**Background**

Rescue teams often reach casualties where no ambulance can drive: on beaches, in rubble, on narrow paths. Carrying someone out takes four or more people. The teams want a radio-driven tracked vehicle that tows one lying casualty on a stretcher trailer. We would sell about 120 a year to rescue services. Our shop has general sheet-metal, machining and assembly equipment. Outside firms cast, forge, mould, extrude, print, harden, coat and build electronics for us.

**Goals**

- Carry one casualty of 120 kg and up to 1.9 m, through jolts of 3 g.
- Drive at 7 km/h on level sand, and climb and hold on 15° of sand, loaded.
- Run for 2 hours at a mean 1,000 W, on a 51.2 V supply.
- Stay down on the ground when the trailer catches on something.
- Show the remote operator the view ahead and behind.
- Stop within a second of losing the radio link. Someone standing beside it must be able to stop it too.
- Hold still without power, yet allow pushing with a flat battery.
- Give helpers a hold on each side of the casualty.

**Constraints**

- Empty mass: 150 kg with trailer.
- Coupled: at most 4 m long and 1 m wide, with 90 mm of ground clearance.
- Mean pressure under the tracks: at most 15 kPa.
- Flat part of the bed: at most 450 mm above the ground, for loading.
- The uncoupled trailer must stow in a length of 1.8 m.
- The trailer must also ride level behind the teams' quad bikes. These have a 50 mm ball to ISO 1103, its centre about 510 mm above the ground.
- Anything that stands up from the body must take a 200 N push from a person.
- Rain, mud, salt sand and hosing down.

## Design

**What the slope asks of the tracks**

I plan with 137 kg of tractor, 35 kg of trailer and 120 kg of casualty: 292 kg, or 2,865 N. On 15° of sand, with a drag of 0.15, the train needs 2,865 × (sin 15° + 0.15 cos 15°) = 1,156 N.

A trailer on two axles would carry itself, but leave the tractor light. Apart from their own drag, the tracks would then need a grip of 0.74, which loose sand can't be trusted to give. A single axle set well back rests an estimated 590 N on the ball and brings this down to 0.47. The tracks are 160 mm wide with 590 mm on the ground, so they press at (1,344 + 590) N / (2 × 0.59 × 0.16 m²) = 10 kPa.

**A high ball that rears the tractor**

The quad bikes fix the ball at about 510 mm; mine is at 508. Its pull tries to tip the tractor back over its rear wheels. The tractor's weight rights it with 1,344 N × 0.423 m = 568 Nm. The load on the ball takes 99 Nm of that, and each newton of pull takes 0.535 Nm, as it also presses the ball down. The nose lifts at (568 − 99) / 0.535 = 877 N, and the motors can pull twice that.

So the heavy things go forward. The sprockets are at the front with their motors, and the 20 kg battery stands close behind. With the drive at the rear, 21 kg of gearmotors would sit about 420 mm further back and cost 87 Nm.

A fixed torque cap doesn't work. Sand at 15° needs 39 Nm a side, but with the trailer jammed on firm ground of the same slope the nose lifts at about 35 Nm. I therefore measure the moment itself. A strain sensor sits on the lower flange of the hitch beam, and the control board holds the drive at 90% of the lifting moment for the present slope. On 15° that leaves about 600 N of pull, and the trailer needs 525 N. With a dead sensor the limit is 20 Nm.

The beam is a 3 mm channel in S355 across the stern. At the pull limit each end takes about 107 Nm. Two side bolts 42 mm apart would have to hold 2.5 kN each by friction, so the ends are also welded to the side plates.

**Two drives in a 455 mm hull**

Motor, gearbox and brake are 272 mm long. Two sets end to end on the sprocket axis need 544 mm, and the hull is 455 mm inside. They lie one behind the other instead, and each drives its sprocket by a chain.

A seven-tooth sprocket on a 60 mm track pitch works at a radius of 66.8 mm. The gearbox gives 5:1 and the chain 2:1. A motor of 6.4 Nm at 3,300 rpm then gives 6.4 × 10 × 0.94 = 60 Nm, against the 39 needed, and 330 rpm × 0.42 m = 8.3 km/h. The spring-applied brake holds 4 × 10 = 40 Nm a side; a loaded 15° slope needs 25.

Each 30 mm shaft runs in two 6206 bearings in one flanged housing, bolted through the side plate to an 8 mm doubler. The motor feet are slotted, and a jack screw tensions each chain.

**Wheels for mud and sand**

Three 250 mm wheels a side run on sealed 6204 bearings. Each is two halves bolted waist to waist, with the track's guide lugs running between their rims. Twelve halves a vehicle make 1,440 a year, enough for an injection mould in PA6-GF30. Nylon swells with water, so the halves are soaked before their bearing seats are bored. The rear wheel's axle sits in a slider with 40 mm of travel, to tension the track and let it on.

**A hull to weld on**

Rails, motor beds and hitch all load the hull, so it is a welded tub in S235: one folded 1.9 mm pan between two 2.3 mm side plates. At 120 a year, laser cutting and folding need no special dies. Deck and nose plate are 3 mm aluminium on foam gaskets.

**A bed that drops and folds**

Struts at 35° bring the frame down from the ball to the bed and raise the casualty's head. The front rails are 30 × 30 × 3 mm tube in S355. I estimate 85 MPa in them with 120 kg spread over the bed, so 255 MPa at 3 g.

A one-piece trailer is 2.5 m long and can't stow. Two loose halves would, but they get parted in the field. I put a hinge under the rails: the load presses their ends together, and a pin each side locks the bed open or folded.

**Seeing and stopping**

A 50 × 1.5 mm mast carries two cameras, the radios and a stop button 864 mm above the ground. A 200 N push at the tip of an antenna gives 137 Nm at the mast's foot, or 51 MPa in the tube, which yields at 235. The button cuts the supply of the contactor, brakes and motor controllers. The board does the same to contactor and brakes 0.3 s after the link is lost. A lever on the stern frees both brakes by cable, and its switch then blocks driving.

**Power and cables**

A 51.2 V, 50 Ah pack holds 2,560 Wh. The controllers bolt to an aluminium plate against the inside of the bow, which sheds their heat. The controllers' power and control cables run in saddles along the side walls. Contactor, fuses, converters and control board share one tray on rubber mounts. With plain plugs, the leads to brakes, contactor and relay would fit each other's sockets, as would left and right. Each plug on the board is therefore coded to fit only its own socket, and the first run checks them.

**Order of assembly and service**

The tub is welded and painted with the hitch beam in it. Shafts go in first, then controllers, gearmotors, wheels and tracks, then sensor, hitch, tray and battery. The frame under the covers, the nose plate, and the deck with its mast close the hull. The hitch sensor is calibrated last, and again whenever it or the hitch has been unbolted. The battery charges in place; changing it means taking the deck off.

**Check against the brief**

- Casualty: the bed is 1,755 mm flat plus 336 mm of head slope, enough for 1.9 m. Met for length. The bare bed can't hold anyone down, so four webbing straps come with the trailer, about 1 kg in all, looped round its rails between the slats. At 3 g the casualty pulls with 120 × 29.4 = 3,530 N, and each strap is rated for 5,000 N. They are to be tested at 3 g.
- 3 g at 120 kg: 255 MPa against a yield of 355 in the front rails, by estimate. To be tested.
- Speed: 8.3 km/h at 14 Nm a side on level sand. Met by calculation.
- 15° of sand: torque, pull limit and brakes are enough by calculation. The grip of 0.47 that climbing needs is to be tested. On 20° of sand it stalls.
- Run time: 2.3 hours at 1,000 W with a tenth of the charge kept back. Met.
- Staying down: missed in part. The limit should hold the nose down under drive, but has not run on a vehicle. If the trailer is stopped dead at speed, momentum still throws the nose up. Reversing into a blocked trailer lifts the tail until the drives cut out. The tractor's ball must come down to about 230 mm, level with its centre of mass, and the trailer needs a drop coupling to reach it, which comes off for the quad bikes. That is 55 mm under the middle of the hitch beam, where the strain sensor no longer reads the rearing moment, so one that reads the pull itself must replace it. The charge socket and vent must make way for the hitch. Pull and push limits, swing, clearance under the hitch and added mass are then to be worked out.
- Views: met on the vehicle, with a camera each way. Missed at the operator's end: a radio and screen that send commands on 433 MHz and show both pictures from 1.3 GHz are still to be designed.
- Link loss: the brakes close after 0.3 s. They slow 292 kg with 2 × 40 Nm / 66.8 mm, or 4.1 m/s², so from 8.3 km/h it rolls for about 0.6 s more on the level, or 0.3 + 0.6 = 0.9 s in all. A wait of 0.5 s would make that 1.1 s. Down a 15° slope only 4.1 - 2.5 = 1.6 m/s² is left, and from full speed it would roll for about 1.5 s. The board therefore lowers the top speed evenly with the slope, to 3 km/h at 15°, for 0.3 + 0.5 = 0.8 s. The rotors spin on too: 2 kg each at 32 mm radius, behind 10:1, they act like 46 kg more and make it 0.95 s on the level. The rest must cover the brakes' own delay, which I don't know yet, so this is not shown. The stop is to be timed fully loaded, on the level and downhill. If the delay doesn't fit, the top speeds must come down; 7 km/h gives 0.85 s on the level.
- Stop button: it cuts the drives and closes the brakes directly, without the radio. Met by design.
- Holding and pushing: the unpowered brakes hold 40 Nm a side against the 25 of a loaded 15° slope. Met. The lever frees them for pushing, but on level sand the loaded train takes 430 N plus the drag of the dead drives, which is to be measured.
- Side holds: one handle each side. Met.
- Mass: missed, at an estimated 173 kg with the straps, 15% over. No one part saves 23 kg, and a lighter tractor grips less: would you take it at 173 kg, plus what the low hitch adds?
- Coupled size: 3.54 m long and 883 mm wide over the mudguards. Met.
- Clearance: 105 mm under the hull, 103 mm under the mud flaps. Met.
- Ground pressure: 10 kPa. Met.
- Bed height: 341 to 384 mm. Met.
- Stowed trailer: 1.57 m. Met.
- Quad bikes: the coupling fits their 50 mm ball, and at that height the bed lies within 1.5° of level. Met. Loaded, it rests about 60 kg on the ball: please check that your bikes may carry that.
- 200 N push: the mast tube meets it; the deck under it and both rod antennas are to be tested. A ground-plane antenna's 1.2 mm whips would bend, so the command link has a closed rod. At its tip, 200 N gives 200 × 0.175 = 35 Nm, or about 15 MPa in its 3 mm wall, where ASA bears about 40.
- Water and sand: to be tested.

Another weak spot: from rest, I expect it to pull both trailer wheels over steps of only about 50 mm. The pull limit sets this, so the step height is to be worked out again with the low hitch.

The model that follows has neither the low hitch nor the operator's radio and screen yet. Both hold up its release, and so does your answer on the mass. The four straps are bought loose and are neither drawn nor in its parts list.

design.py (build123d, millimetres) builds the pieces and their assembly, and ends with product, the parts list, where each made piece names the folder of its shop programs. Its other words: bodies: what moves as one, the first standing still; joins: how the copies of a body hold; joints: a tree, each at 0 in the pose drawn; stops: copies that meet at the end of a range; couples: gears, screws, belts and cables; rolls: how it runs on the floor; cables: drawn only; order: each copy with the way it comes from, and how far; show: about six seconds of the product at work; along: threaded on before the wire is fixed; carries: the load of its use; yearly: how many are made in a year; spec: the ratings, loads, sizes and flows of such a product; drives: what moves each axis; tools: tool points with their payload. Part 1 of 4:

FILE: design.py
"""Tracked casualty evacuation vehicle: a radio-driven tractor that tows a slatted stretcher trailer.

+x is forward and +y is left; x = 0 is the hull's rear face.
"""

import math

from build123d import *


def sin(degrees):
    return math.sin(math.radians(degrees))


def cos(degrees):
    return math.cos(math.radians(degrees))


def tan(degrees):
    return math.tan(math.radians(degrees))


def circle(diameter, count, start=0):
    return [(diameter / 2 * cos(start + 360 * k / count), diameter / 2 * sin(start + 360 * k / count)) for k in range(count)]


def corners(x, y):
    return [(i * x, j * y) for i in (-1, 1) for j in (-1, 1)]


SIDES = (-1, 1)  # right, left
UP, DOWN, AHEAD, BACK = (0, 0, 1), (0, 0, -1), (1, 0, 0), (-1, 0, 0)
STANDING = (Align.CENTER, Align.CENTER, Align.MIN)
HANGING = (Align.CENTER, Align.CENTER, Align.MAX)

# Stock sheet and plate
SHIM, THIN, SKIN, SHEET, WALL, STOUT, PLATE, THICK, PAD, SLAB = 0.61, 0.91, 1.21, 1.9, 2.28, 3.04, 4.76, 7.94, 9.53, 12.7
BEND_R = {SKIN: 1.5, SHEET: 2, WALL: 2.5, STOUT: 6, PLATE: 6}
CLEAR = {3: 3.4, 4: 4.5, 5: 5.5, 6: 6.6, 8: 9, 10: 11, 12: 13, 16: 17, 20: 21}
PITCH = {3: 0.5, 4: 0.7, 5: 0.8, 6: 1, 8: 1.25, 10: 1.5, 12: 1.75, 16: 2, 20: 2.5}
TAP_RUN, EDGE = 5, 0.4  # drilled depth under a blind thread; chamfer on turned rings
EDGE_BREAK = 0.3  # on the outlines of plates and panels, where a hand meets them
FIT = 0.5  # room on each side where one painted weldment goes into another
WASHER = {5: (5.3, 10, 1), 10: (10.5, 20, 2), 12: (13, 24, 2.5), 16: (17, 30, 3), 20: (21, 37, 3)}  # ISO 7089
WIDE_WASHER = {8: (8.4, 24, 2), 10: (10.5, 30, 2.5)}  # ISO 7093
LOCK_WASHER = {8: (8.7, 16.6, 2.5), 10: (10.7, 16.6, 2.5)}  # DIN 25201
SEAL_WASHER = {6: (6.7, 11, 1), 8: (8.7, 14, 1), 10: (10.7, 18, 1.5)}  # steel rings with a bonded lip
RIVET_NUT = {6: (9, 13, 23.5, 6.5, 19), 8: (11, 15, 26.5, 7.5, 21)}  # closed end: hole, head, length, and the thread's ends under the top
RIVET_HEAD = 1.5
FLAT_GASKET = (1, 0.8)  # rubber, free and squeezed

# Hull
HULL_W, DECK_L, DECK_Z = 460, 800, 400
NOSE_ANGLE, SLOPE_L, CHIN = 31, 230, (984, 168)
BELLY_Z, BELLY_L = 105, 875
HULL_Y, INSIDE_W, FLOOR_Z = HULL_W / 2, HULL_W - 2 * WALL, BELLY_Z + SHEET
GASKET_T, GASKET_GAP = 2.2, RIVET_HEAD  # foam, squeezed until the covers stand on the rivet nuts' heads
GASKET_BUTT = 1  # the two gaskets are pressed end to end at the fold
UNDER_DECK = DECK_Z - STOUT
RIM_Z, NOSE_L = UNDER_DECK - GASKET_GAP, SLOPE_L + 2
RIM_W, RIM_PLAY, RIM_SLOPE = 32, 0.8, 225  # the frame that the covers screw to
DECK_OPENING, NOSE_OPENING = (RIM_W, 755), (47, 184)
NOSE = Plane((DECK_L, 0, RIM_Z), x_dir=(cos(NOSE_ANGLE), 0, -sin(NOSE_ANGLE)), z_dir=(sin(NOSE_ANGLE), 0, cos(NOSE_ANGLE)))


def on_slope(along, below=0):
    point = NOSE.from_local_coords((along, 0, -below))
    return point.X, point.Z


HULL_LINE = [(0, RIM_Z), (0, BELLY_Z), (BELLY_L, BELLY_Z), CHIN, on_slope(SLOPE_L)]
BOW_LEAN = math.degrees(math.atan2(HULL_LINE[4][0] - CHIN[0], HULL_LINE[4][1] - CHIN[1]))
BOW = Plane((CHIN[0], 0, CHIN[1]), x_dir=(0, 1, 0), z_dir=(cos(BOW_LEAN), 0, -sin(BOW_LEAN)))
STERN = Plane((0, 0, 0), x_dir=(0, 1, 0), z_dir=AHEAD)
LUG_W, LUG_H, LUG_HOLE = 22, 32, 22
LUG_Y = INSIDE_W / 2 - FIT - THICK
LEDGE, LEDGE_X = (24, 14), (190, 690)  # the rim frame lies on ledges while its bolts are started
RIM_BOLT_X, RIM_BOLT_SLOPE = (65, 320, 565), 30
RIM_BOLTS = [*((x, RIM_Z - WALL - LUG_HOLE) for x in RIM_BOLT_X), on_slope(RIM_BOLT_SLOPE, WALL + LUG_HOLE)]
DECK_HOLES = [*((x, s * 211) for x in (110, 260, 360, 595, 725) for s in SIDES), *((x, s * y) for x, y in ((20, 125), (772, 92)) for s in SIDES)]
NOSE_HOLES = [(along, s * y) for along, ys in ((28, (88, 205)), (204, (70, 205))) for y in ys for s in SIDES]
STIFFENER_X, STIFFENER_L, STIFFENER = 376, 370, (50, 20, 2)  # corner of the angle; its legs and wall
STIFFENER_HOLES = [(x, s * y) for x, y in ((360, 70), (336, 132)) for s in SIDES]
BUTTON_AT, DECK_CAP_AT, DECK_CAP = (442, -128), (85, -120), (60, 70)  # cap: hole and flange
BOW_BOLTS = [(-135, 26), (135, 26), (0, 84)]
PANEL_D, PANEL_HOLE = 22, 22.4  # 22 mm panel devices, IEC 60947-5-1
RELEASE_AT, ISOLATOR_AT, CHARGE_AT, VENT_AT = (-165, 285), (165, 285), (-50, 195), (50, 195)  # on the stern
RELEASE_LEVER = 140
CROSS_H, CROSS_WINDOW, CROSS_WINDOW_Y = 70, (130, 40), (-75, 75)  # ribs across the floor, behind the wheel rails
CROSS_TOP = FLOOR_Z + CROSS_H
TIE_AT, TIE = (885, 325), (20, 1.5)  # tube between the bearing doublers

# Hitch
BALL_D, BALL, BALL_RISE = 50, (-58, 0, 508), 50  # ISO 1103 ball
HITCH_TUBE, HITCH_TUBE_L = (90, 90, 5), 90
HITCH_TUBE_Z = BALL[2] - BALL_RISE - HITCH_TUBE[1] / 2
CHEEK_BOLT_X, CHEEK_BOLT_Z, CHEEK_L, CHEEK_TOP = 23, 405, 92, 440
BEAM_Z, BEAM_H, BEAM_D = 285, 120, 40  # channel inside the stern
BEAM_BOLT_X, BEAM_RELIEF = 22, 6  # the ends stand back from the welds in the tub's corners
BEAM_BOLTS = [(BEAM_BOLT_X, BEAM_Z + z) for z in (-5, 37)]  # both heads stand above the track's bend round the idler
BEAM_END_Y = INSIDE_W / 2 - THICK  # the ends are bolted flat to the side plates and welded along their front and top edges
HITCH_PLATE, HITCH_BOLTS = (200, 232, 392), corners(78, 32)  # width, foot and top
SENSOR_AT = (28, 0, STOUT - BEAM_H / 2)  # on the beam's lower flange, which stretches with the moment that rears the tractor
SENSOR, SENSOR_CASE, SENSOR_ARCH = (20, 76, 8), (28, 14), (40, 1)  # case: length and height; arch between the feet: length and height
SENSOR_STUD, SENSOR_HOLES = (5, 20), [(0, s * 28) for s in SIDES]  # self-clinching studs
TRACTOR_KG, TRACTOR_CENTRE = 137, (533, 230)  # its mass, and x and z of its centre, for the board's pull limit
PULL_SHARE, REARING_STOP, FALLBACK_NM = 0.9, 5, 20  # of the moment that lifts the nose; degrees that nose or tail may rise; torque with a dead sensor

# Running gear
TRACK_Y, TRACK_W, TRACK_PITCH, TRACK_LINKS = 318, 160, 60, 38
CARCASS, CLEAT_H, CLEAT_W, WINDOW = 10, 12, 18, (24, 18)
ROD_D, CLIP = 7, (3, 1.2)  # a cross rod lies in each cleat, and steel clips round it line the windows: their lip's width and height
GUIDE_H, GUIDE_Y, GUIDE_W = 16, 18, 12  # lugs inside the track
WHEEL_D, WHEEL_W, TYRE_W, TYRE_T = 250, 92, 20, 10
WAIST_D, WHEEL_BORE, WHEEL_WALL, RIB_T, DRAFT = 120, 41, 4, 2.6, 1
RIM_RIBS, HUB_RIBS, WHEEL_BOLTS = 12, 6, circle(84, 3)
PEG, (PEG_AT, _, PEG_HOLE_AT) = (8, 3.5), circle(84, 3, 60)  # each half's peg enters the other's hole and lines up the bearings
WHEEL_FLOAT = 0.6  # the outer bearing stands off its shoulder, so the mouldings can swell
AXLE_Z = WHEEL_D / 2 + CARCASS + CLEAT_H
AXLE_X = (110, 405, 700)  # idler and two road wheels
WHEEL_Y = TRACK_Y - WHEEL_W / 2
WHEEL_BEARING = (20, 47, 14, 28.6)  # 6204: bore, outside, width, inner ring
TENSION = (-10, 30)  # the idler's travel: back to take up stretch, forward to lever the track on
BLOCK, BLOCK_L, SLIDER_ENDS = (50, 20, 4), 32, (-35, 50)  # bar: height, thickness, edge radius
RAIL_H, RAIL_D, RAIL_PLUG_SQUEEZE = BLOCK[0] + 2 * WALL + 2, 33, 0.6  # 2 of play takes up the bar's, the fold's and the paint's scatter
RAIL_Y, SLIDER_Y = HULL_Y + RAIL_D, HULL_Y + RAIL_D - WALL - BLOCK[1] / 2
NUT_X, NUT_ROOM = 274, 14  # the tension nut lies between two caps, where a spanner passes between the wheels
IDLER_RAIL, WHEEL_RAIL = (45, NUT_X - NUT_ROOM - PLATE), (NUT_X + PLATE, AXLE_X[2] + BLOCK_L / 2 + PAD)  # their ends in x
TENSION_SCREW, TENSION_SEAT, TENSION_TAP = 160, 20, 23  # threaded rod, and how deep it is glued into the slider
AXLE_FLANGE, AXLE_NECK, AXLE_THREAD, AXLE_TAP = (46, 6), 2, (16, 1.5, 22), 24  # the flange clamps the rail against block or slider
AXLE_HEX = (17, 19, 7)  # on the outer end: across flats, across corners, length
SPACER, SHAFT_SPACER, SPACER_L = (21, 26), (31, 38), 8  # stock tubes: bore and outside
GUARD_D, GUARD_BAR, GUARD_Y = 168, 66, WHEEL_Y + WHEEL_W + SPACER_L

# Track drive: 5:1 planetary gearbox and 2:1 chain to a seven-tooth sprocket
SPROCKET, SPROCKET_TEETH = (910, 250), 7
DRUM_D, DRUM_L, DRUM_HUB, DRUM_RECESS = 124, 45, 70, (82, 17)
TOOTH_TIP, TOOTH_ROOT, TOOTH_W, TOOTH_T = 80, DRUM_D / 2, (22, 9), SLAB  # radii; widths at root and tip; thickness
SHAFT_D, KEY, KEY_DEPTH = 30, (8, 7), 4  # DIN 6885 keys
SHAFT_BEARING, SEAL = (30, 62, 16, 41), (40, 52, 7)  # 6206 and DIN 3760 seal
HOUSING_D, HOUSING_Y, FLANGE_D, FLANGE_T = 76, (193, 277), 116, 8
FLANGE_HOLES, O_RING, O_RING_HOLE = circle(100, 4, 45), (HOUSING_D, 3), 84  # the side plate's hole is the ring's groove, so the flange bolts up metal to metal
BEARING_Y, SEAL_Y, CIRCLIP = (200, 250), 269, (65, 2, 2.15)  # DIN 472: groove, thickness, groove width
SEAL_LEAD = (36.5, 5)  # DIN 3760 cone on the shaft: start diameter and length
DRUM_Y = TRACK_Y - TOOTH_T / 2 - DRUM_L
COLLAR_Y = (BEARING_Y[1] + SHAFT_BEARING[2], DRUM_Y + DRUM_RECESS[1])
HUB_END_Y = 2 * TRACK_Y - COLLAR_Y[1]
CHAIN_Y, CHAIN_HUB_Y = 180, 170
SHAFT_Y, SHAFT_TAP = (CHAIN_HUB_Y + 0.5, HUB_END_Y - 0.5), 24
KEYS = ((185, 22), (TRACK_Y, 56))  # middle and length
END_WASHER = (44, PLATE)
CHAIN_PITCH, CHAIN_TEETH, CHAIN_LINKS, ROLLER_D, GEAR_RATIO = 12.7, (28, 14), (42, 64), 8.5, 5  # ISO 606 08B-1
CHAIN_R = [CHAIN_PITCH / 2 / sin(180 / teeth) for teeth in CHAIN_TEETH]
MOTOR_Z, GEARBOX_Y = 182, 150
GEARBOX_D, GEARBOX_L, GEARBOX_PILOT, GEARBOX_HOLES, OUTPUT_D = 90, 85, 60, circle(76, 4, 45), 22
MOTOR_D, MOTOR_L, MOTOR_HOLES, ADAPTER_T = 130, 150, circle(112, 4, 45), 10
BRAKE_D, BRAKE_L, BRAKE_HOLES, BRAKE_LEVER = 87, 37, circle(72, 3, 90), 70
TAIL_Y = GEARBOX_L + MOTOR_L - GEARBOX_Y  # the motor's rear cover, across the hull from its gearbox
PINION_Y, PINION_L, PINION_WASHER = 159, 25, (8.4, 30, 3)
BRACKET_W, BRACKET_FOOT, BRACKET_BOLTS, BRACKET_BOLT_Y, BRACKET_SLOT = 92, (148, 13), (-60, 60), 120, 10  # foot: width, and reach past its bolts
BED_W, BED_TOP, SADDLE_TOP = 32, FLOOR_Z + PAD, -28
JACK_Z, JACK_SCREW, JACK_REACH, JACK_STOP = 134, 60, 22, (60, 36)  # a screw under each pinion pushes its drive back
FAN, FAN_RISE, FAN_HOLES = (80, 25, 74), 88, corners(35.75, 35.75)  # side, depth and opening


def chain_reach(links):
    """How far behind the drive shaft a motor stands for a chain of so many links."""
    free, step = links - sum(CHAIN_TEETH) / 2, (CHAIN_TEETH[0] - CHAIN_TEETH[1]) / math.tau
    centres = CHAIN_PITCH / 4 * (free + math.sqrt(free**2 - 8 * step**2))
    return math.sqrt(centres**2 - (SPROCKET[1] - MOTOR_Z) ** 2)


MOTOR_X = [SPROCKET[0] - chain_reach(links) for links in CHAIN_LINKS]

# Supply and electronics
BATTERY, BATTERY_PAD, BATTERY_HANDLE = (200, 330, 240), 3, (65, 130, 50, 36)  # sunk handles: x, length, width, depth
BAY, BATTERY_STOP_Y = BATTERY[0] / 2 + 2, BATTERY[1] / 2 + 2
BATTERY_X, BATTERY_TOP = 461, FLOOR_Z + BATTERY_PAD + BATTERY[2]  # as far forward as the motors let it stand, against rearing
BATTERY_PLUG, BATTERY_PLUG_AT = (30, 60, 30), (58, 270)
CROSS_X = (100, BATTERY_X - BAY - WALL, BATTERY_X + BAY)  # the ribs' rear faces
BED_X = (CROSS_X[2] + WALL, BELLY_L - 3)
STRAP_W, STRAP_FOOT, STRAP_PAD = 40, 24, (6, 5)  # rubber: its thickness, and the gap that the unsprung strap leaves for it
BATTERY_STOP, STRAP_HOLE = (25, 25, 3), 14  # angle between the ribs: legs, wall
STRAP_HOLES, STRAP_PAD_Y = [(0, s * (BATTERY_STOP_Y + STRAP_HOLE)) for s in SIDES], BATTERY_STOP_Y - STRAP_W / 2 - 4
ON_CROSS = CROSS_TOP + RIVET_HEAD
HEAT_PLATE, HEAT_Z = (328, 90), 55  # flat bar behind the bow, bedded on heat paste; its middle above the chin
CONTROLLER, CONTROLLER_AT, CONTROLLER_HOLES = (160, 80, 50), [(s * 82, HEAT_Z) for s in SIDES], corners(74, 35)
POWER_HOLES = [(x + i, y + j) for x, y in CONTROLLER_AT for i, j in CONTROLLER_HOLES]
SADDLE, SADDLE_AT = (21, 46, 10), [(x, 331) for x in (375, 545, 715)]  # on each side plate: reach, height, width
TRAY_BAY = CROSS_X[1] - CROSS_X[0] - WALL
TRAY_X, TRAY, TAB_Z, MOUNT = CROSS_X[1] - TRAY_BAY / 2, (TRAY_BAY - 12, 360), 140, (25, 15)  # it comes out through the rim frame
TRAY_HOLES, TRAY_TOP = corners(TRAY_BAY / 2 - LUG_HOLE, 165), TAB_Z + MOUNT[1] + PLATE
UNITS = {"contactor": ((180, 151), 36, 54, 66), "main fuse": ((260, 74), 50, 34, 24), "shunt": ((260, 42), 50, 26, 18), "resistor": ((285, 151), 27, 16, 16),
         "precharge": ((285, 118), 24, 26, 28), "auxiliary fuse": ((165, 105), 24, 22, 18), "charge fuse": ((165, 74), 24, 22, 18), "12 V": ((160, 20), 38, 60, 32),
         "24 V": ((160, -55), 38, 74, 32), "fuse block": ((160, -120), 36, 40, 30), "tilt": ((280, -5), 26, 36, 16)}  # on the tray: place, reach of the ears, width, height
STUDS, EAR_T = {"contactor": (14, 80), "main fuse": (30, 36), "shunt": (30, 32)}, 4  # terminals: reach and height
UNIT_HOLES = [(x + way * ears - TRAY_X, y) for (x, y), ears, *_ in UNITS.values() for way in SIDES]
BOARD, BOARD_AT, STANDOFF = (90, 130, 1.6), (50, -110), (4.2, 12)
BOARD_HOLES = [*corners(40, 60), (-40, 0), (40, 0)]
BOARD_Z = TRAY_TOP - PLATE + STANDOFF[1]
SOCKETS = {"stop": (-37, -46), "contactor": (-37, -30), "shunt": (-37, -14), "right drive": (-37, 18), "left drive": (-37, 42),
           "left brake": (37, -46), "right brake": (37, -30), "24 V": (37, -14), "tilt": (37, 18), "12 V": (37, 42), "mast": (0, 57),
           "precharge": (14, -57), "right fan": (-20, 57), "left fan": (20, 57), "hitch": (-22, 44)}

# Mast and head
MAST_X, MAST_D, MAST_WALL, MAST_TOP = 610, 50, 1.5, DECK_Z + 517
FOOT_D, FOOT_HOLES, GUSSET, GUSSETS = 102, circle(82, 6, 30), (25, 52, 4), 6  # gusset: width, height, land
FOOT_Z, FOOT_BORE = DECK_Z + FLAT_GASKET[1], MAST_D - 8
MAST_Z, DRAIN_D, DRAIN_TURN = FOOT_Z + PLATE, 4, 194  # a slit through foot and gasket drains the mast down to the deck
DOUBLER, DOUBLER_HOLES = (120, 200), [(-15, s * 85) for s in SIDES]  # under the deck
HEAD, HEAD_H, POST = 112, 80, 14
HEAD_Z = MAST_TOP - STOUT - HEAD_H  # top of its floor
MAST_L, HEAD_HOLE = HEAD_Z - STOUT - MAST_Z, 22
POST_AT, FACE_SCREW_Z, SIDE_SCREW_Z, LID_TAP = (HEAD - POST) / 2, (12, 62), 37, 10
STOP_AT, HEAD_DRAINS = (-20, 30), corners(34, 48)  # the stop button is on the head's left side, at hip height
LENS_Z, LENS_D, CAMERA_HOLES = 48, 14, corners(19, 13)
CROSSBAR, CROSSBAR_L, ANTENNA_Y, ANTENNA_SCREWS = (60, 15, 1.5), 470, 203, 19
LEAD_HOLE, LEAD_D, KEY_HOLE = 12, 2.5, 8.5  # for the antennas' leads and screws
ROD, ROD_SEAM = (36, 175), 118
GNSS, GNSS_X = (22, 56, 7), 44
RADIO, RADIO_Y, RADIO_EARS = (24, 14), 27, 27  # receiver and video transmitter

# Trailer, measured from the ball
TRAILER_W, FRAME, SLAT = 630, (30, 30, 1.5), (20, 20, 1)
BAR = (40, 40, 3)  # the top bar takes the drawbar's moment across its walls
# With 120 kg spread over the bed the front rails bear 85 MPa and yield at 4 g
FRONT_RAIL, REAR_RAIL, KNEE_PLATE = (*FRAME[:2], 3), (*FRAME[:2], 2), (56, 4)  # walls; knee plate: reach each way, and inset
DRAWBAR, DRAWBAR_END, DRAWBAR_SLEEVE = (40, 40, 2), -95, 18  # sleeves of h11 bar take the clamp of the coupling's bolts
TOP_BAR_X, TOP_BAR_Z, KNEE_X, FOLD_X, TAIL_X, BED_Z, HEAD_ANGLE = -420, -10, -715, -1520, -2470, -185, 35
FRAME_Y, FRAME_Z = (TRAILER_W - FRAME[0]) / 2, BED_Z - FRAME[1] / 2
STRUT_RUN = TOP_BAR_X - BAR[0] / 2 - KNEE_X
STRUT_L, SLAT_L = STRUT_RUN / cos(HEAD_ANGLE), TRAILER_W - 2 * FRAME[0]
DRAWBAR_L = DRAWBAR_END - TOP_BAR_X - BAR[0] / 2
SLAT_PITCH, FRONT_SLATS, REAR_SLATS = 102, 8, 9
SLAT_X = [*(FOLD_X + 20 + SLAT_PITCH * k for k in range(FRONT_SLATS)), *(FOLD_X - 20 - SLAT_PITCH * k for k in range(REAR_SLATS))]
BRACE, PANEL_REACH = 60, 1.8  # the head panel reaches into the top bar's round corner
HEAD_PANEL = (STRUT_L + PANEL_REACH, TRAILER_W - 12)
HANDLE_D, HANDLE_WALL, HANDLE_R, HANDLE_X, HANDLE_H = 20, 1.5, 45, (-1449, -1041), 102
EYE, EYE_L = 20, 32  # square bar at the handle's ends
KNUCKLE, KNUCKLE_ENDS, LEAF = (30, 20, 1), (-16, 42), (-105, 22, 15)  # bar under the front rail; leaf: rear end, height on the rail, edge round the pin
PIVOT, FOLD = (FOLD_X + 20, FRAME_Z - (FRAME[1] + KNUCKLE[1]) / 2), 161  # folded, the drop plates lie on the front rails
HINGE_PIN, LOCK_PIN, LOCK_R, PIN_PLAY = (12, 40), (8, 40), 28, 0.2  # ISO 7379 shoulder screw and lock pin
HUB, HUB_Y, HUB_L, TRAILER_TRACK = (-2035, -373), 342, 56, 772
TRAILER_TYRE, RIM_D = (370, 84), 232  # 3.25-8
TRAILER_AXLE_D, AXLE_WALL, VENT_D = 25, 2, 4
SPINDLE_PLUG, SPINDLE_COLLAR, SPINDLE_THREAD = 45, 12, 26
DROP_W, DROP_FOOT, DROP_WEB = 260, 30, 24
MUDGUARD_W, MUDGUARD_TOP, MUDGUARD_END, SKIRT = 124, (50, 205), (205, 158), 26
MUDGUARD_LINE = [(MUDGUARD_END[0], MUDGUARD_END[1] - SKIRT), MUDGUARD_END, MUDGUARD_TOP]
MUDGUARD_LINE += [(-x, z) for x, z in reversed(MUDGUARD_LINE)]
SKIRT_LINE = [*MUDGUARD_LINE, *((s * MUDGUARD_TOP[0], MUDGUARD_TOP[1] - SKIRT) for s in SIDES)]
MUDGUARD_Y = TRAILER_W / 2 + SKIN + MUDGUARD_W / 2
FLAP, FLAP_SCREW_Y, FLAP_SCREW_Z, FLAP_STRIP = (110, 238, 3), 35, 142, 18
COUPLING_L, COUPLING_BOLTS, COUPLING_T, LATCH_PIVOT = 235, (-125, -200), 3, (-46, 14)
HITCH_YAW = 5
HITCH_SWING = 90  # of a 50 mm ball coupling, to each side of straight ahead
HITCH_PITCH = math.degrees(math.asin((TRAILER_TYRE[0] / 2 - BALL[2]) / math.hypot(*HUB)) + math.atan(HUB[1] / HUB[0]))  # wheels on the floor
TRAILER = Pos(BALL) * Rot(Z=HITCH_YAW) * Rot(Y=HITCH_PITCH)


# Sketches and features that several pieces share


def holes(points, diameter):
    with Locations(*points):
        Circle(diameter / 2, mode=Mode.SUBTRACT)


def drill(plane, points, diameter, depth):
    """Holes from a plane, along its normal."""
    with Locations(*(plane.location * Pos(p) for p in points)):
        Cylinder(diameter / 2, depth, align=STANDING, mode=Mode.SUBTRACT)


def nearest(sketch, point):
    return sketch.vertices().sort_by_distance((*point, 0))[0]


def outline(points, plane=Plane.XZ):
    with BuildSketch(plane) as sketch:
        Polygon(*points, align=None)
    return sketch.sketch


def folded(points, thickness, plane=Plane.XZ):
    """Section of a bent sheet: one face runs through the points, and the metal lies to their left."""
    ways = [(Vector(b) - Vector(a)).normalized() for a, b in zip(points, points[1:])]
    lefts = [Vector(-way.Y, way.X) for way in ways]
    others = [Vector(p) + (a + b) * (thickness / (1 + a.dot(b))) for p, a, b in zip(points, lefts[:1] + lefts, lefts + lefts[-1:])]
    others = [(p.X, p.Y) for p in others]
    with BuildSketch(plane) as section:
        Polygon(*points, *reversed(others), align=None)
        for point, other, a, b in zip(points[1:], others[1:], ways, ways[1:]):
            outer, inner = (point, other) if a.cross(b).Z > 0 else (other, point)
            fillet(nearest(section, inner), BEND_R[thickness])
            fillet(nearest(section, outer), BEND_R[thickness] + thickness)
    return section.sketch


def box_section(width, height, wall):
    """Hollow section across x, with the mill's corner radius of two walls."""
    with BuildSketch(Plane.YZ) as section:
        RectangleRounded(width, height, 2 * wall)
        RectangleRounded(width - 2 * wall, height - 2 * wall, wall, mode=Mode.SUBTRACT)
    return section.sketch


def angle_section(width, height, wall):
    return outline([(0, 0), (width, 0), (width, wall), (wall, wall), (wall, height), (0, height)], Plane.YZ)


def chamfered_ring(bore, outside, length):
    with BuildPart() as part:
        Cylinder(outside / 2, length, align=STANDING)
        Hole(bore / 2)
        chamfer(part.edges().filter_by(GeomType.CIRCLE), EDGE)
    return part.part


def keyed_bore(diameter, key_width, depth):
    with BuildSketch() as bore:
        Circle(diameter / 2)
        Rectangle(depth, key_width, align=(Align.MIN, Align.CENTER))
    return bore.sketch


def laps(wheels):
    """A belt that runs anticlockwise round wheels (x, y, radius): for each, the angle where it arrives, its wrap, and the straight after it."""
    leaves, straights = [], []
    for (x, y, r), (u, v, s) in zip(wheels, wheels[1:] + wheels[:1]):
        span = math.hypot(u - x, v - y)
        leaves.append(math.degrees(math.atan2(v - y, u - x) - math.acos((r - s) / span)))
        straights.append(math.sqrt(span**2 - (r - s) ** 2))
    return [(leaves[k - 1], (leaves[k] - leaves[k - 1]) % 360, straights[k]) for k in range(len(wheels))]


def band(wheels, inside, outside):
    """A closed belt between two distances from its line round the wheels."""
    with BuildSketch() as sketch:
        for grow, mode in ((outside, Mode.ADD), (inside, Mode.SUBTRACT)):
            with BuildLine():
                arcs = [CenterArc((x, y), r + grow, start, wrap) for (x, y, r), (start, wrap, _) in zip(wheels, laps(wheels))]
                for a, b in zip(arcs, arcs[1:] + arcs[:1]):
                    Line(a @ 1, b @ 0)
            make_face(mode=mode)
    return sketch.sketch


def stations(wheels, teeth, pitch, count, first):
    """Evenly pitched places on a belt as (x, y, outward angle, wheel or None), from the angle first on the first wheel."""
    runs = []
    for k, (start, wrap, straight) in enumerate(laps(wheels)):
        runs += [(teeth[k] * wrap / 360, k, start, wrap, 0), (straight / pitch, k, start + wrap, 0, straight)]
    total, places = sum(run[0] for run in runs), []
    for n in range(count):
        left = (teeth[0] * ((first - runs[0][2]) % 360) / 360 + n * total / count) % total
        for length, k, start, wrap, straight in runs:
            if left <= length:
                (x, y, r), angle, on = wheels[k], start + wrap * left / length, straight * left / length
                places.append((x + r * cos(angle) - on * sin(angle), y + r * sin(angle) + on * cos(angle), angle, k if wrap else None))
                break
            left -= length
    return places


TRACK_WHEELS = [(0, 0, DRUM_D / 2 + CARCASS / 2), *((x - SPROCKET[0], AXLE_Z - SPROCKET[1], (WHEEL_D + CARCASS) / 2) for x in AXLE_X[::2])]
TRACK_TEETH = [math.tau * r / TRACK_PITCH for _, _, r in TRACK_WHEELS]
SHAFT_TURN = laps(TRACK_WHEELS)[0][0] + laps(TRACK_WHEELS)[0][1] / 2  # a tooth stands in the middle of the wrap
CHAIN_WHEELS = [[(0, 0, CHAIN_R[0]), (x - SPROCKET[0], MOTOR_Z - SPROCKET[1], CHAIN_R[1])] for x in MOTOR_X]
ROLLERS = [stations(wheels, CHAIN_TEETH, CHAIN_PITCH, links, SHAFT_TURN) for wheels, links in zip(CHAIN_WHEELS, CHAIN_LINKS)]
PINION_TURN = [next(angle for _, _, angle, wheel in rollers if wheel == 1) for rollers in ROLLERS]


# Hull


def make_side_plate():
    with BuildPart() as part:
        with BuildSketch() as plate:
            Polygon(*HULL_LINE, (DECK_L, RIM_Z), align=None)
            fillet([nearest(plate, p) for p in HULL_LINE[1:4]], BEND_R[SHEET] + SHEET)
            holes([*RIM_BOLTS, *BEAM_BOLTS], CLEAR[8])
            with Locations(SPROCKET):
                Circle(O_RING_HOLE / 2, mode=Mode.SUBTRACT)
                holes(FLANGE_HOLES, CLEAR[8])
        extrude(amount=WALL)
    return part.part


def make_belly_pan():
    """Stern, floor, lower nose and bow in one sheet."""
    with BuildPart() as part:
        extrude(folded(HULL_LINE, SHEET), INSIDE_W / 2, both=True)
        drill(STERN, [RELEASE_AT, ISOLATOR_AT, CHARGE_AT, VENT_AT], PANEL_HOLE, SHEET)
        drill(STERN, [(y, BEAM_Z + z) for y, z in HITCH_BOLTS], CLEAR[10], SHEET)
        drill(BOW.offset(-SHEET), BOW_BOLTS, CLEAR[8], SHEET)
    return part.part


def make_cross_member():
    with BuildPart() as part:
        with BuildSketch() as rib:
            Rectangle(INSIDE_W, CROSS_H)
            chamfer(rib.vertices().group_by(Axis.Y)[0], BEAM_RELIEF)
            with Locations(*((y, 0) for y in CROSS_WINDOW_Y)):
                SlotOverall(*CROSS_WINDOW, mode=Mode.SUBTRACT)
        extrude(amount=WALL)
    return part.part


def make_motor_bed():
    """Welded to the floor from the front rib to the fold; it carries one drive's bracket and the other's saddle."""
    with BuildPart() as part:
        with BuildSketch():
            with Locations((sum(BED_X) / 2, 0)):
                Rectangle(BED_X[1] - BED_X[0], BED_W)
            holes([(x + bolt, 0) for x in MOTOR_X for bolt in BRACKET_BOLTS], 8)
        extrude(amount=PAD)
    return part.part


def make_jack_stop():
    """Gusset between floor and side plate; its origin is their corner."""
    with BuildPart() as part:
        with BuildSketch() as plate:
            Rectangle(*JACK_STOP, align=(Align.MIN, Align.MIN))
            chamfer(nearest(plate, (0, 0)), BEAM_RELIEF)
        extrude(amount=PLATE / 2, both=True)
    return part.part


def make_bearing_doubler():
    """Seal-welded to the side plate, and along its edges to the bow and the lower nose, which take the sprocket's tilt."""
    inside = [Vector(CHIN) + (Vector(end) - Vector(CHIN)).normalized() * reach for end, reach in ((HULL_LINE[2], 70), (HULL_LINE[4], 96))]
    back, top = SPROCKET[0] - FLANGE_D / 2 - 2, WALL + 1
    with BuildPart() as part:
        with BuildSketch() as plate:
            Polygon((inside[0].X, inside[0].Y), CHIN, (inside[1].X, inside[1].Y), on_slope(195, top - SHEET), on_slope(80, top - SHEET), (back, SPROCKET[1] - 24), align=None)
            offset(amount=-SHEET, kind=Kind.INTERSECTION)
            fillet(plate.vertices(), 5)
            with Locations(SPROCKET):
                Circle(HOUSING_D / 2 + 0.15, mode=Mode.SUBTRACT)
                holes(FLANGE_HOLES, 8)
        extrude(amount=THICK)
    return part.part


def make_tie_tube():
    with BuildPart() as part:
        with BuildSketch():
            Circle(TIE[0] / 2)
            Circle(TIE[0] / 2 - TIE[1], mode=Mode.SUBTRACT)
        extrude(amount=INSIDE_W / 2 - THICK, both=True)
    return part.part


def make_lug():
    """Tapped tab, welded on along y = 0."""
    with BuildPart() as part:
        with BuildSketch() as tab:
            Rectangle(LUG_W, LUG_H, align=(Align.CENTER, Align.MIN))
            fillet(tab.vertices().group_by(Axis.Y)[-1], 8)
            holes([(0, LUG_HOLE)], 8)
        extrude(amount=THICK)
    return part.part


def make_ledge():
    with BuildPart() as part:
        with BuildSketch():
            RectangleRounded(*LEDGE, 2, align=(Align.CENTER, Align.MAX))
        extrude(amount=PLATE)
    return part.part


def make_rim_frame():
    with BuildPart() as part:
        extrude(folded([on_slope(RIM_SLOPE), (DECK_L, RIM_Z), (SHEET + RIM_PLAY, RIM_Z)], WALL), INSIDE_W / 2 - RIM_PLAY, both=True)
        for plane, (start, end), screws, thread in ((Plane.XY.offset(RIM_Z), DECK_OPENING, DECK_HOLES, 6), (NOSE, NOSE_OPENING, NOSE_HOLES, 8)):
            with BuildSketch(plane):
                with Locations(((start + end) / 2, 0)):
                    RectangleRounded(end - start, HULL_W - 2 * RIM_W, 15)
                with Locations(*screws):
                    Circle(RIVET_NUT[thread][0] / 2)
            extrude(amount=-WALL, mode=Mode.SUBTRACT)
    return part.part


def cover_frame(length, opening, screws, thread):
    with BuildSketch() as gasket:
        Rectangle(length, HULL_W, align=(Align.MIN, Align.CENTER))
        with Locations((sum(opening) / 2, 0)):
            RectangleRounded(opening[1] - opening[0], HULL_W - 2 * RIM_W, 15, mode=Mode.SUBTRACT)
        holes(screws, RIVET_NUT[thread][1] + 1)
    return gasket.sketch


def make_deck_gasket():
    with BuildPart() as part:
        extrude(cover_frame(DECK_L + GASKET_BUTT, DECK_OPENING, DECK_HOLES, 6), GASKET_T)
    return part.part


def make_nose_gasket():
    with BuildPart() as part:
        extrude(cover_frame(NOSE_L, NOSE_OPENING, NOSE_HOLES, 8), GASKET_T)
    return part.part


INNER_DECK_HOLES = [*STIFFENER_HOLES, *((MAST_X + x, y) for x, y in DOUBLER_HOLES + FOOT_HOLES)]


def make_deck():
    with BuildPart() as part:
        with BuildSketch() as plate:
            Rectangle(DECK_L + 0.5, HULL_W, align=(Align.MIN, Align.CENTER))
            fillet(plate.vertices(), 2)
            holes(DECK_HOLES + INNER_DECK_HOLES, CLEAR[6])
            holes([BUTTON_AT, (MAST_X, 0)], PANEL_HOLE)
            holes([DECK_CAP_AT], DECK_CAP[0])
        extrude(amount=STOUT)
    return part.part


def make_deck_stiffener():
    with BuildPart() as part:
        extrude(angle_section(*STIFFENER), STIFFENER_L / 2, both=True)
        drill(Plane.XY, [(y, STIFFENER_X - x) for x, y in STIFFENER_HOLES], CLEAR[6], STIFFENER[2])
    return part.part


def make_mast_doubler():
    with BuildPart() as part:
        with BuildSketch():
            RectangleRounded(*DOUBLER, 30)
            Circle(MAST_D / 2, mode=Mode.SUBTRACT)
            holes([*FOOT_HOLES, *DOUBLER_HOLES], 6)
        extrude(amount=PAD)
    return part.part


def make_nose_plate():
    with BuildPart() as part:
        with BuildSketch() as plate:
            Rectangle(NOSE_L, HULL_W, align=(Align.MIN, Align.CENTER))
            fillet(plate.vertices(), 2)
            holes(NOSE_HOLES, CLEAR[8])
        extrude(amount=STOUT)
    return part.part


# Hitch


def make_hitch_beam():
    with BuildPart() as part:
        extrude(folded([(BEAM_D, BEAM_H / 2), (0, BEAM_H / 2), (0, -BEAM_H / 2), (BEAM_D, -BEAM_H / 2)], STOUT), BEAM_END_Y, both=True)
        drill(STERN, HITCH_BOLTS, CLEAR[10], STOUT)
        drill(STERN, [(y, z - BEAM_Z) for y, z in (RELEASE_AT, ISOLATOR_AT)], 64, STOUT)
        drill(Plane(SENSOR_AT).offset(-STOUT), SENSOR_HOLES, SENSOR_STUD[0], STOUT)
    return part.part


def make_beam_end():
    with BuildPart() as part:
        with BuildSketch() as plate:
            with Locations((BEAM_RELIEF, 0)):
                Rectangle(BEAM_D - BEAM_RELIEF, BEAM_H, align=(Align.MIN, Align.CENTER))
            fillet(plate.vertices(), 2)
            holes([(x - SHEET, z - BEAM_Z) for x, z in BEAM_BOLTS], 8)
        extrude(amount=THICK)
    return part.part


def make_hitch_plate():
    width, foot, top = HITCH_PLATE
    with BuildPart() as part:
        with BuildSketch():
            with Locations((0, (foot + top) / 2 - BEAM_Z)):
                RectangleRounded(width, top - foot, 12)
            holes(HITCH_BOLTS, CLEAR[10])
        extrude(amount=PLATE)
    return part.part


def make_hitch_cheek():
    """Its origin is under the ball, at the height of its bolts."""
    front, foot, top = -BALL[0] - PLATE, HITCH_PLATE[1] + 10 - CHEEK_BOLT_Z, CHEEK_TOP - CHEEK_BOLT_Z
    back = front - CHEEK_L
    with BuildPart() as part:
        with BuildSketch() as plate:
            Polygon((front, foot), (front, top), (back, top), (back, -top), (front - 12, foot), align=None)
            fillet([nearest(plate, p) for p in ((front, top), (back, top), (back, -top))], 8)
            holes([(s * CHEEK_BOLT_X, 0) for s in SIDES], CLEAR[10])
        extrude(amount=PLATE)
    return part.part


def make_hitch_tube():
    width, height, wall = HITCH_TUBE
    with BuildPart() as part:
        extrude(box_section(*HITCH_TUBE), HITCH_TUBE_L / 2, both=True)
        drill(Plane.XY, [(0, 0)], CLEAR[20], height / 2)
        drill(Plane.XZ.offset(-width / 2), [(s * CHEEK_BOLT_X, CHEEK_BOLT_Z - HITCH_TUBE_Z) for s in SIDES], CLEAR[10], width)
    return part.part


# Running gear


def rail_section(x):
    """Channel whose legs are welded to the hull; z points outward."""
    return folded([(RAIL_H / 2, 0), (RAIL_H / 2, RAIL_D), (-RAIL_H / 2, RAIL_D), (-RAIL_H / 2, 0)], WALL, Plane.YZ.offset(x))


def make_wheel_rail():
    with BuildPart() as part:
        extrude(rail_section(WHEEL_RAIL[0]), WHEEL_RAIL[1] - WHEEL_RAIL[0], dir=AHEAD)
        drill(Plane.XY, [(x, 0) for x in AXLE_X[1:]], CLEAR[16], RAIL_D)
    return part.part


def make_idler_rail():
    with BuildPart() as part:
        extrude(rail_section(IDLER_RAIL[0]), IDLER_RAIL[1] - IDLER_RAIL[0], dir=AHEAD)
        with BuildSketch():
            with Locations((AXLE_X[0] + sum(TENSION) / 2, 0)):
                SlotOverall(TENSION[1] - TENSION[0] + AXLE_THREAD[0], CLEAR[16])
        extrude(amount=RAIL_D, mode=Mode.SUBTRACT)
    return part.part


def make_rail_plug():
    """Rubber, set into a rail's open end on sealant."""
    with BuildPart() as part:
        with BuildSketch() as plug:
            with Locations(((RAIL_D - WALL) / 2, 0)):
                Rectangle(RAIL_D - WALL + RAIL_PLUG_SQUEEZE, RAIL_H - 2 * WALL + RAIL_PLUG_SQUEEZE)
            fillet(plug.vertices().group_by(Axis.X)[-1], BEND_R[WALL])
        extrude(amount=PAD)
    return part.part


def make_rail_cap():
    with BuildPart() as part:
        with BuildSketch() as plate:
            Rectangle(RAIL_D, RAIL_H, align=(Align.MIN, Align.CENTER))
            fillet(plate.vertices().group_by(Axis.X)[-1], BEND_R[WALL] + WALL)
            holes([(SLIDER_Y - HULL_Y, 0)], CLEAR[10])
        extrude(amount=PLATE)
    return part.part


def make_axle_block():
    with BuildPart() as part:
        with BuildSketch(Plane.YZ):
            RectangleRounded(*BLOCK)
        extrude(amount=BLOCK_L / 2, both=True)
        Hole(AXLE_THREAD[0] / 2)
    return part.part


def make_slider():
    with BuildPart() as part:
        with BuildSketch(Plane.YZ.offset(SLIDER_ENDS[0])):
            RectangleRounded(*BLOCK)
        extrude(amount=SLIDER_ENDS[1] - SLIDER_ENDS[0])
        Hole(AXLE_THREAD[0] / 2)
        end = Plane((SLIDER_ENDS[1], 0, 0), z_dir=BACK)
        drill(end, [(0, 0)], 10, TENSION_TAP)
        drill(end, [(0, 0)], 10 - PITCH[10], TENSION_TAP + TAP_RUN)
    return part.part


def make_bearing_spacer():
    return chamfered_ring(*SPACER, WHEEL_W - 2 * WHEEL_BEARING[2] + WHEEL_FLOAT)


def make_wheel_spacer():
    return chamfered_ring(*SPACER, SPACER_L - WHEEL_FLOAT)


AXLE_SHOULDER, AXLE_END, JOURNAL_D = WHEEL_Y - RAIL_Y, GUARD_Y - RAIL_Y - 0.3, WHEEL_BEARING[0] - 0.01
HEX_R, HEX_Z, AXLE_R = AXLE_HEX[1] / 2, AXLE_END - AXLE_HEX[2], AXLE_FLANGE[0] / 2
AXLE_JOURNAL = [(HEX_R - 0.5, AXLE_END), (HEX_R, AXLE_END - 0.5), (HEX_R, HEX_Z), (JOURNAL_D / 2, HEX_Z - 1), (JOURNAL_D / 2, AXLE_SHOULDER), (SPACER[1] / 2, AXLE_SHOULDER),
                (SPACER[1] / 2, AXLE_FLANGE[1]), (AXLE_R - 1, AXLE_FLANGE[1]), (AXLE_R, AXLE_FLANGE[1] - 1)]
AXLE_STUD = [(AXLE_THREAD[0] / 2 - 1.2, -AXLE_THREAD[2]), (AXLE_THREAD[0] / 2, 1.2 - AXLE_THREAD[2]), (AXLE_THREAD[0] / 2, 0), (AXLE_R - EDGE, 0), (AXLE_R, EDGE)]
AXLE_RELIEF = (13.8, 3.15)


def make_stub_axle():
    with BuildPart() as part:
        revolve(outline([(0, AXLE_END), *AXLE_JOURNAL, *reversed(AXLE_STUD), (0, -AXLE_THREAD[2])]), Axis.Z)
        with BuildSketch(Plane.XY.offset(HEX_Z)):
            Circle(JOURNAL_D)
            RegularPolygon(AXLE_HEX[0] / 2, 6, major_radius=False, mode=Mode.SUBTRACT)
        extrude(amount=AXLE_HEX[2], mode=Mode.SUBTRACT)
        with BuildSketch(Plane.XY.offset(-AXLE_NECK)):
            Circle(AXLE_THREAD[0] / 2 + 1)
            Circle(AXLE_RELIEF[0] / 2, mode=Mode.SUBTRACT)
        extrude(amount=-AXLE_RELIEF[1], mode=Mode.SUBTRACT)
        end = Plane((0, 0, AXLE_END), z_dir=DOWN)
        drill(end, [(0, 0)], 10, AXLE_TAP)
        drill(end, [(0, 0)], 10 - PITCH[10], AXLE_TAP + TAP_RUN)
    return part.part


# The mouldings are soaked to 3% of water, as wet as they get outdoors, before their seats are bored, so swelling can't loosen the bearings
SEAT_R, CORE_R, HALF_W = WHEEL_BEARING[1] / 2 - 0.04, WHEEL_D / 2 - TYRE_T, WHEEL_W / 2
SEAT_Z, SEAT_LEAD, WAIST_R, WAIST_Z = WHEEL_BEARING[2], 0.8, WAIST_D / 2, HALF_W - WHEEL_WALL


def drafted(radius, height):
    return radius - height * tan(DRAFT)


def ribs(count, start, inner, outer, root, tip):
    """Radial ribs that taper from the height of their root to that of their tip."""
    thin = drafted(RIB_T / 2, abs(tip - root) / 2)
    section = outline([(-RIB_T / 2, root), (RIB_T / 2, root), (thin, tip), (-thin, tip)], Plane.YZ.offset(inner))
    for k in range(count):
        extrude(section.rotate(Axis.Z, start + 360 * k / count), outer - inner, dir=(cos(start + 360 * k / count), sin(start + 360 * k / count), 0))

def make_wheel_half():
    """Two halves are bolted waist to waist; the track's guide lugs run between their rims."""
    w, bore = WHEEL_WALL, WHEEL_BORE / 2
    outside = [(bore, SEAT_Z), (SEAT_R, SEAT_Z), (SEAT_R, SEAT_LEAD), (SEAT_R + SEAT_LEAD, 0), (SEAT_R + w, 0), (drafted(SEAT_R + w, -WAIST_Z), WAIST_Z), (drafted(WAIST_R - w, WAIST_Z), WAIST_Z), (WAIST_R - w, 0)]
    inside = [(CORE_R, 0), (drafted(CORE_R, TYRE_W), TYRE_W), (drafted(CORE_R - w, -TYRE_W), TYRE_W), (CORE_R - w, w), (WAIST_R, w), (drafted(WAIST_R, WAIST_Z), HALF_W),
              (drafted(SEAT_R, -HALF_W), HALF_W), (drafted(SEAT_R, -SEAT_Z), SEAT_Z + w), (bore, SEAT_Z + w)]
    with BuildPart() as part:
        with BuildSketch(Plane.XZ) as section:
            Polygon(*outside, *inside, align=None)
            fillet([nearest(section, p) for p in (*outside[5:7], *inside[3:5])], w / 2)
            fillet([nearest(section, p) for p in (outside[7], inside[5])], w)
        revolve(axis=Axis.Z)
        ribs(RIM_RIBS, 0, WAIST_R - w / 2, CORE_R - w / 2, w - 1, TYRE_W - 2)
        ribs(HUB_RIBS, 30, SEAT_R + w / 2, WAIST_R - w / 2 - 0.5, WAIST_Z + 1, w + 1)
        drill(Plane.XY.offset(WAIST_Z), WHEEL_BOLTS, CLEAR[5], w)
        drill(Plane.XY.offset(WAIST_Z), [PEG_HOLE_AT], PEG[0] + 0.1, w)
        with Locations((*PEG_AT, HALF_W)):
            Cone(PEG[0] / 2, drafted(PEG[0] / 2, PEG[1]), PEG[1], align=STANDING)
        drill(Plane.XY.offset(WAIST_Z), [PEG_AT], PEG[0] / 2, w + PEG[1])
    return part.part


def make_wheel_tyre():
    with BuildPart() as part:
        with BuildSketch(Plane.XZ) as section:
            Polygon((CORE_R, 0), (WHEEL_D / 2, 0), (WHEEL_D / 2, TYRE_W), (drafted(CORE_R, TYRE_W), TYRE_W), align=None)
            fillet(section.vertices().group_by(Axis.X)[-1], 3)
        revolve(axis=Axis.Z)
    return part.part


def make_wheel_guard():
    with BuildPart() as part:
        with BuildSketch() as plate:
            with Locations(*((x - AXLE_X[1], 0) for x in AXLE_X)):
                Circle(GUARD_D / 2)
            Rectangle(AXLE_X[2] - AXLE_X[0], GUARD_BAR)
            fillet(plate.vertices().filter_by(lambda v: abs(v.Y) > 1), 10)
            holes([(x - AXLE_X[1], 0) for x in AXLE_X[1:]], CLEAR[10])
            with Locations((AXLE_X[0] - AXLE_X[1] + sum(TENSION) / 2, 0)):
                SlotCenterToCenter(TENSION[1] - TENSION[0], CLEAR[10], mode=Mode.SUBTRACT)
        extrude(amount=STOUT)
    return part.part


# Track drive; along z, shaft and housing are measured from the middle of the hull

HOUSING_R, FLANGE_R, RACE_R = HOUSING_D / 2, FLANGE_D / 2, SHAFT_BEARING[1] / 2 - 0.01
FLANGE_Y, SEAL_R, WEB_R = HULL_Y + FLANGE_T, SEAL[1] / 2, SEAL[1] / 2 - 3
HOUSING_INNER_END = [(HOUSING_R - 1, HOUSING_Y[0]), (HOUSING_R, HOUSING_Y[0] + 1), (HOUSING_R, HULL_Y), (FLANGE_R - 0.5, HULL_Y), (FLANGE_R, HULL_Y + 0.5)]
HOUSING_OUTER_END = [(HOUSING_R - 1, HOUSING_Y[1]), (HOUSING_R, HOUSING_Y[1] - 1), (HOUSING_R, FLANGE_Y), (FLANGE_R - 0.5, FLANGE_Y), (FLANGE_R, FLANGE_Y - 0.5)]
HOUSING_BORE = [(RACE_R + 1, HOUSING_Y[0]), (RACE_R, HOUSING_Y[0] + 1), (RACE_R, COLLAR_Y[0]), (RACE_R - 3.5, COLLAR_Y[0]), (RACE_R - 3.5, COLLAR_Y[0] + 1), (WEB_R, COLLAR_Y[0] + 1)]
SEAL_BORE = [(SEAL_R + 0.4, HOUSING_Y[1]), (SEAL_R, HOUSING_Y[1] - 1), (SEAL_R, SEAL_Y), (WEB_R, SEAL_Y)]  # the seal goes in from the nose, against a shoulder


def make_bearing_housing():
    with BuildPart() as part:
        revolve(outline([*HOUSING_INNER_END, *reversed(HOUSING_OUTER_END), *SEAL_BORE, *reversed(HOUSING_BORE)]), Axis.Z)
        drill(Plane.XY.offset(BEARING_Y[0] - CIRCLIP[2]), [(0, 0)], CIRCLIP[0], CIRCLIP[2])
        drill(Plane.XY.offset(HULL_Y), FLANGE_HOLES, CLEAR[8], FLANGE_T)
    return part.part


SEAT, LAND, SLIP = SHAFT_D / 2 + 0.005, SEAL[0] / 2, SHAFT_D / 2 - 0.01  # k5 bearing seat, seal land, g6 hub seats
SHAFT_INNER_END = [(SLIP - 1, SHAFT_Y[0]), (SLIP, SHAFT_Y[0] + 1), (SLIP, BEARING_Y[0] - 1), (SEAT, BEARING_Y[0] - 0.5), (SEAT, COLLAR_Y[0]), (LAND - 0.6, COLLAR_Y[0]), (LAND, COLLAR_Y[0] + 0.6)]
SHAFT_OUTER_END = [(SLIP - 1, SHAFT_Y[1]), (SLIP, SHAFT_Y[1] - 1), (SLIP, COLLAR_Y[1]), (SEAL_LEAD[0] / 2, COLLAR_Y[1]), (LAND, COLLAR_Y[1] - SEAL_LEAD[1])]


def make_drive_shaft():
    with BuildPart() as part:
        revolve(outline([(0, SHAFT_Y[0]), *SHAFT_INNER_END, *reversed(SHAFT_OUTER_END), (0, SHAFT_Y[1])]), Axis.Z)
        for end, way in zip(SHAFT_Y, (UP, DOWN)):
            drill(Plane((0, 0, end), z_dir=way), [(0, 0)], 10, SHAFT_TAP)
            drill(Plane((0, 0, end), z_dir=way), [(0, 0)], 10 - PITCH[10], SHAFT_TAP + TAP_RUN)
        with BuildSketch(Plane.YZ.offset(SHAFT_D / 2 - KEY_DEPTH)):
            for middle, length in KEYS:
                with Locations((0, middle)):
                    SlotOverall(length, KEY[0], rotation=90)
        extrude(amount=KEY[1], mode=Mode.SUBTRACT)
    return part.part


def make_shaft_spacer():
    return chamfered_ring(*SHAFT_SPACER, BEARING_Y[1] - BEARING_Y[0] - SHAFT_BEARING[2])


def make_end_washer():
    with BuildPart() as part:
        with BuildSketch():
            Circle(END_WASHER[0] / 2)
            holes([(0, 0)], CLEAR[10])
        extrude(amount=END_WASHER[1])
    return part.part


HUB_KEYWAY = (KEY[0] + 0.05, SHAFT_D / 2 + 3.3)  # width, and depth from the axis


PLATE_BORE, PLATE_WINDOWS = SHAFT_D + 0.05, (17, circle(92, SPROCKET_TEETH, 180))


def make_sprocket_plate():
    """Clamped between the drums by the end screw, whose friction alone carries the peak torque; the key backs it up."""
    with BuildPart() as part:
        with BuildSketch() as plate:
            Circle(TOOTH_ROOT)
            with PolarLocations(0, SPROCKET_TEETH):
                Polygon((TOOTH_ROOT - 4, -TOOTH_W[0] / 2), (TOOTH_TIP, -TOOTH_W[1] / 2), (TOOTH_TIP, TOOTH_W[1] / 2), (TOOTH_ROOT - 4, TOOTH_W[0] / 2), align=None)
            fillet(plate.vertices().filter_by(lambda v: math.hypot(v.X, v.Y) > TOOTH_ROOT + 1), 3)
            fillet(plate.vertices().filter_by(lambda v: math.hypot(v.X, v.Y) < TOOTH_ROOT + 1), 4)
            holes(PLATE_WINDOWS[1], PLATE_WINDOWS[0])
        extrude(amount=TOOTH_T)
        extrude(keyed_bore(PLATE_BORE, *HUB_KEYWAY), TOOTH_T, mode=Mode.SUBTRACT)
    return part.part


DRUM_BACK = [(DRUM_HUB / 2 - 1, 0), (DRUM_HUB / 2, 1), (DRUM_HUB / 2, 19), (DRUM_D / 2, 24)]  # the tapered flank sheds dirt
DRUM_RIM = [(DRUM_D / 2 - 1.5, DRUM_L), (DRUM_D / 2, DRUM_L - 1.5)]
DRUM_BORE = [(DRUM_RECESS[0] / 2 + 1, DRUM_L), (DRUM_RECESS[0] / 2, DRUM_L - 1), (DRUM_RECESS[0] / 2, DRUM_L - DRUM_RECESS[1]),
             (SHAFT_D / 2 + 0.5, DRUM_L - DRUM_RECESS[1]), (SHAFT_D / 2, DRUM_L - DRUM_RECESS[1] - 0.5), (SHAFT_D / 2, 0)]


def make_sprocket_drum():
    with BuildPart() as part:
        revolve(outline([*DRUM_BACK, *reversed(DRUM_RIM), *DRUM_BORE]), Axis.Z)
        extrude(keyed_bore(SHAFT_D, *HUB_KEYWAY), DRUM_L, mode=Mode.SUBTRACT)
    return part.part


SOLE, FOOT_HALF = BED_TOP - MOTOR_Z, BRACKET_FOOT[0] / 2


def bolt_slots(y):
    with BuildSketch(Plane.XY.offset(SOLE)) as slots:
        with Locations(*((x, y) for x in BRACKET_BOLTS)):
            SlotCenterToCenter(BRACKET_SLOT, CLEAR[8])
    return slots.sketch


def tapered(half, shoulder, top):
    """Seen along the motor: as wide as the foot up to the end of the bend, and narrower from the shoulder up."""
    side = [(FOOT_HALF, SOLE), (FOOT_HALF, SOLE + 3 * PLATE), (half, shoulder), (half, top)]
    with BuildSketch(Plane.XZ) as sketch:
        Polygon(*side, *((-x, z) for x, z in reversed(side)), align=None)
        fillet(sketch.vertices().group_by(Axis.Y)[-1], 4)
    return sketch.sketch


def make_motor_bracket():
    """Its origin is the middle of the gearbox's face; the foot lies under the gearbox, and the fan above it."""
    bolts, top = BRACKET_BOLT_Y - GEARBOX_Y, FAN_RISE + BRACKET_W / 2 - 4
    with BuildPart() as part:
        extrude(folded([(bolts - BRACKET_FOOT[1], SOLE), (PLATE, SOLE), (PLATE, top)], PLATE, Plane.YZ), FOOT_HALF, both=True)
        extrude(tapered(BRACKET_W / 2, -25, top), GEARBOX_L, both=True, mode=Mode.INTERSECT)
        face = Plane.XZ.offset(-PLATE)
        drill(face, [(0, 0)], GEARBOX_PILOT + 0.3, PLATE)
        drill(face, GEARBOX_HOLES, CLEAR[8], PLATE)
        drill(face, [(0, FAN_RISE)], FAN[2], PLATE)
        drill(face, [(x, FAN_RISE + z) for x, z in FAN_HOLES], 4, PLATE)
        extrude(bolt_slots(bolts), PLATE, mode=Mode.SUBTRACT)
    return part.part


SADDLE_HOLES = [(x, z) for x, z in MOTOR_HOLES if z < 0]


def make_motor_saddle():
    """Screwed to the motor's rear cover, whose middle is its origin; the brake passes over it."""
    bolts = BRACKET_BOLT_Y - TAIL_Y
    with BuildPart() as part:
        extrude(folded([(0, SADDLE_TOP), (0, SOLE), (bolts + BRACKET_FOOT[1], SOLE)], PLATE, Plane.YZ), FOOT_HALF, both=True)
        extrude(tapered(BRACKET_W / 2 + 6, SADDLE_TOP - 10, SADDLE_TOP), GEARBOX_L, both=True, mode=Mode.INTERSECT)
        drill(Plane.XZ.offset(-PLATE), [(0, 0)], BRAKE_D + 2, PLATE)
        drill(Plane.XZ.offset(-PLATE), SADDLE_HOLES, CLEAR[6], PLATE)
        extrude(bolt_slots(bolts), PLATE, mode=Mode.SUBTRACT)
    return part.part


# Supply and electronics


def make_battery_pad():
    with BuildPart() as part:
        with BuildSketch():
            RectangleRounded(BATTERY[0] - 10, BATTERY[1] - 10, 10)
            RectangleRounded(BATTERY[0] - 90, BATTERY[1] - 90, 10, mode=Mode.SUBTRACT)
        extrude(amount=BATTERY_PAD)
    return part.part


def make_battery_strap():
    rise = BATTERY_TOP + STRAP_PAD[1] - ON_CROSS
    half = [(-BATTERY_STOP_Y - STRAP_FOOT, 0), (-BATTERY_STOP_Y, 0), (-BATTERY_STOP_Y, rise)]
    with BuildPart() as part:
        extrude(folded([*half, *((-x, z) for x, z in reversed(half))], SHEET), STRAP_W / 2, both=True)
        drill(Plane.XY, [(y, x) for x, y in STRAP_HOLES], CLEAR[6], SHEET)
    return part.part


def make_strap_pad():
    with BuildPart() as part:
        with BuildSketch():
            RectangleRounded(STRAP_W, STRAP_W, 3)
        extrude(amount=STRAP_PAD[0])
    return part.part


def make_battery_stop():
    with BuildPart() as part:
        extrude(angle_section(*BATTERY_STOP), BAY, both=True)
        drill(Plane.XY, [(0, STRAP_HOLE)], RIVET_NUT[6][0], BATTERY_STOP[2])
    return part.part


def make_heat_plate():
    """The bow's three bolts draw it flat against the inside of the bow."""
    with BuildPart() as part:
        with BuildSketch():
            with Locations((0, HEAT_Z)):
                Rectangle(*HEAT_PLATE)
            holes(BOW_BOLTS, 8)
            holes(POWER_HOLES, 4)
        extrude(amount=SLAB)
    return part.part


def make_tray():
    with BuildPart() as part:
        with BuildSketch():
            RectangleRounded(*TRAY, 10)
            holes(TRAY_HOLES, CLEAR[8])
            holes(UNIT_HOLES, 4)
            with Locations(BOARD_AT):
                holes(BOARD_HOLES, STANDOFF[0])
        extrude(amount=PLATE)
    return part.part


def make_control_board():
    with BuildPart() as part:
        with BuildSketch():
            Rectangle(*BOARD[:2])
            holes(BOARD_HOLES, 3.2)
        extrude(amount=BOARD[2])
    return part.part


# Mast and head


def mast_flange(thickness):
    with BuildPart() as part:
        with BuildSketch():
            Circle(FOOT_D / 2)
            Circle(FOOT_BORE / 2, mode=Mode.SUBTRACT)
            holes(FOOT_HOLES, CLEAR[6])
            Rectangle(FOOT_D, DRAIN_D, rotation=DRAIN_TURN, align=(Align.MIN, Align.CENTER), mode=Mode.SUBTRACT)
        extrude(amount=thickness)
    return part.part


def make_mast_foot():
    return mast_flange(PLATE)


def make_mast_gasket():
    return mast_flange(FLAT_GASKET[0])


def make_mast_tube():
    with BuildPart() as part:
        with BuildSketch():
            Circle(MAST_D / 2)
            Circle(MAST_D / 2 - MAST_WALL, mode=Mode.SUBTRACT)
        extrude(amount=MAST_L)
    return part.part
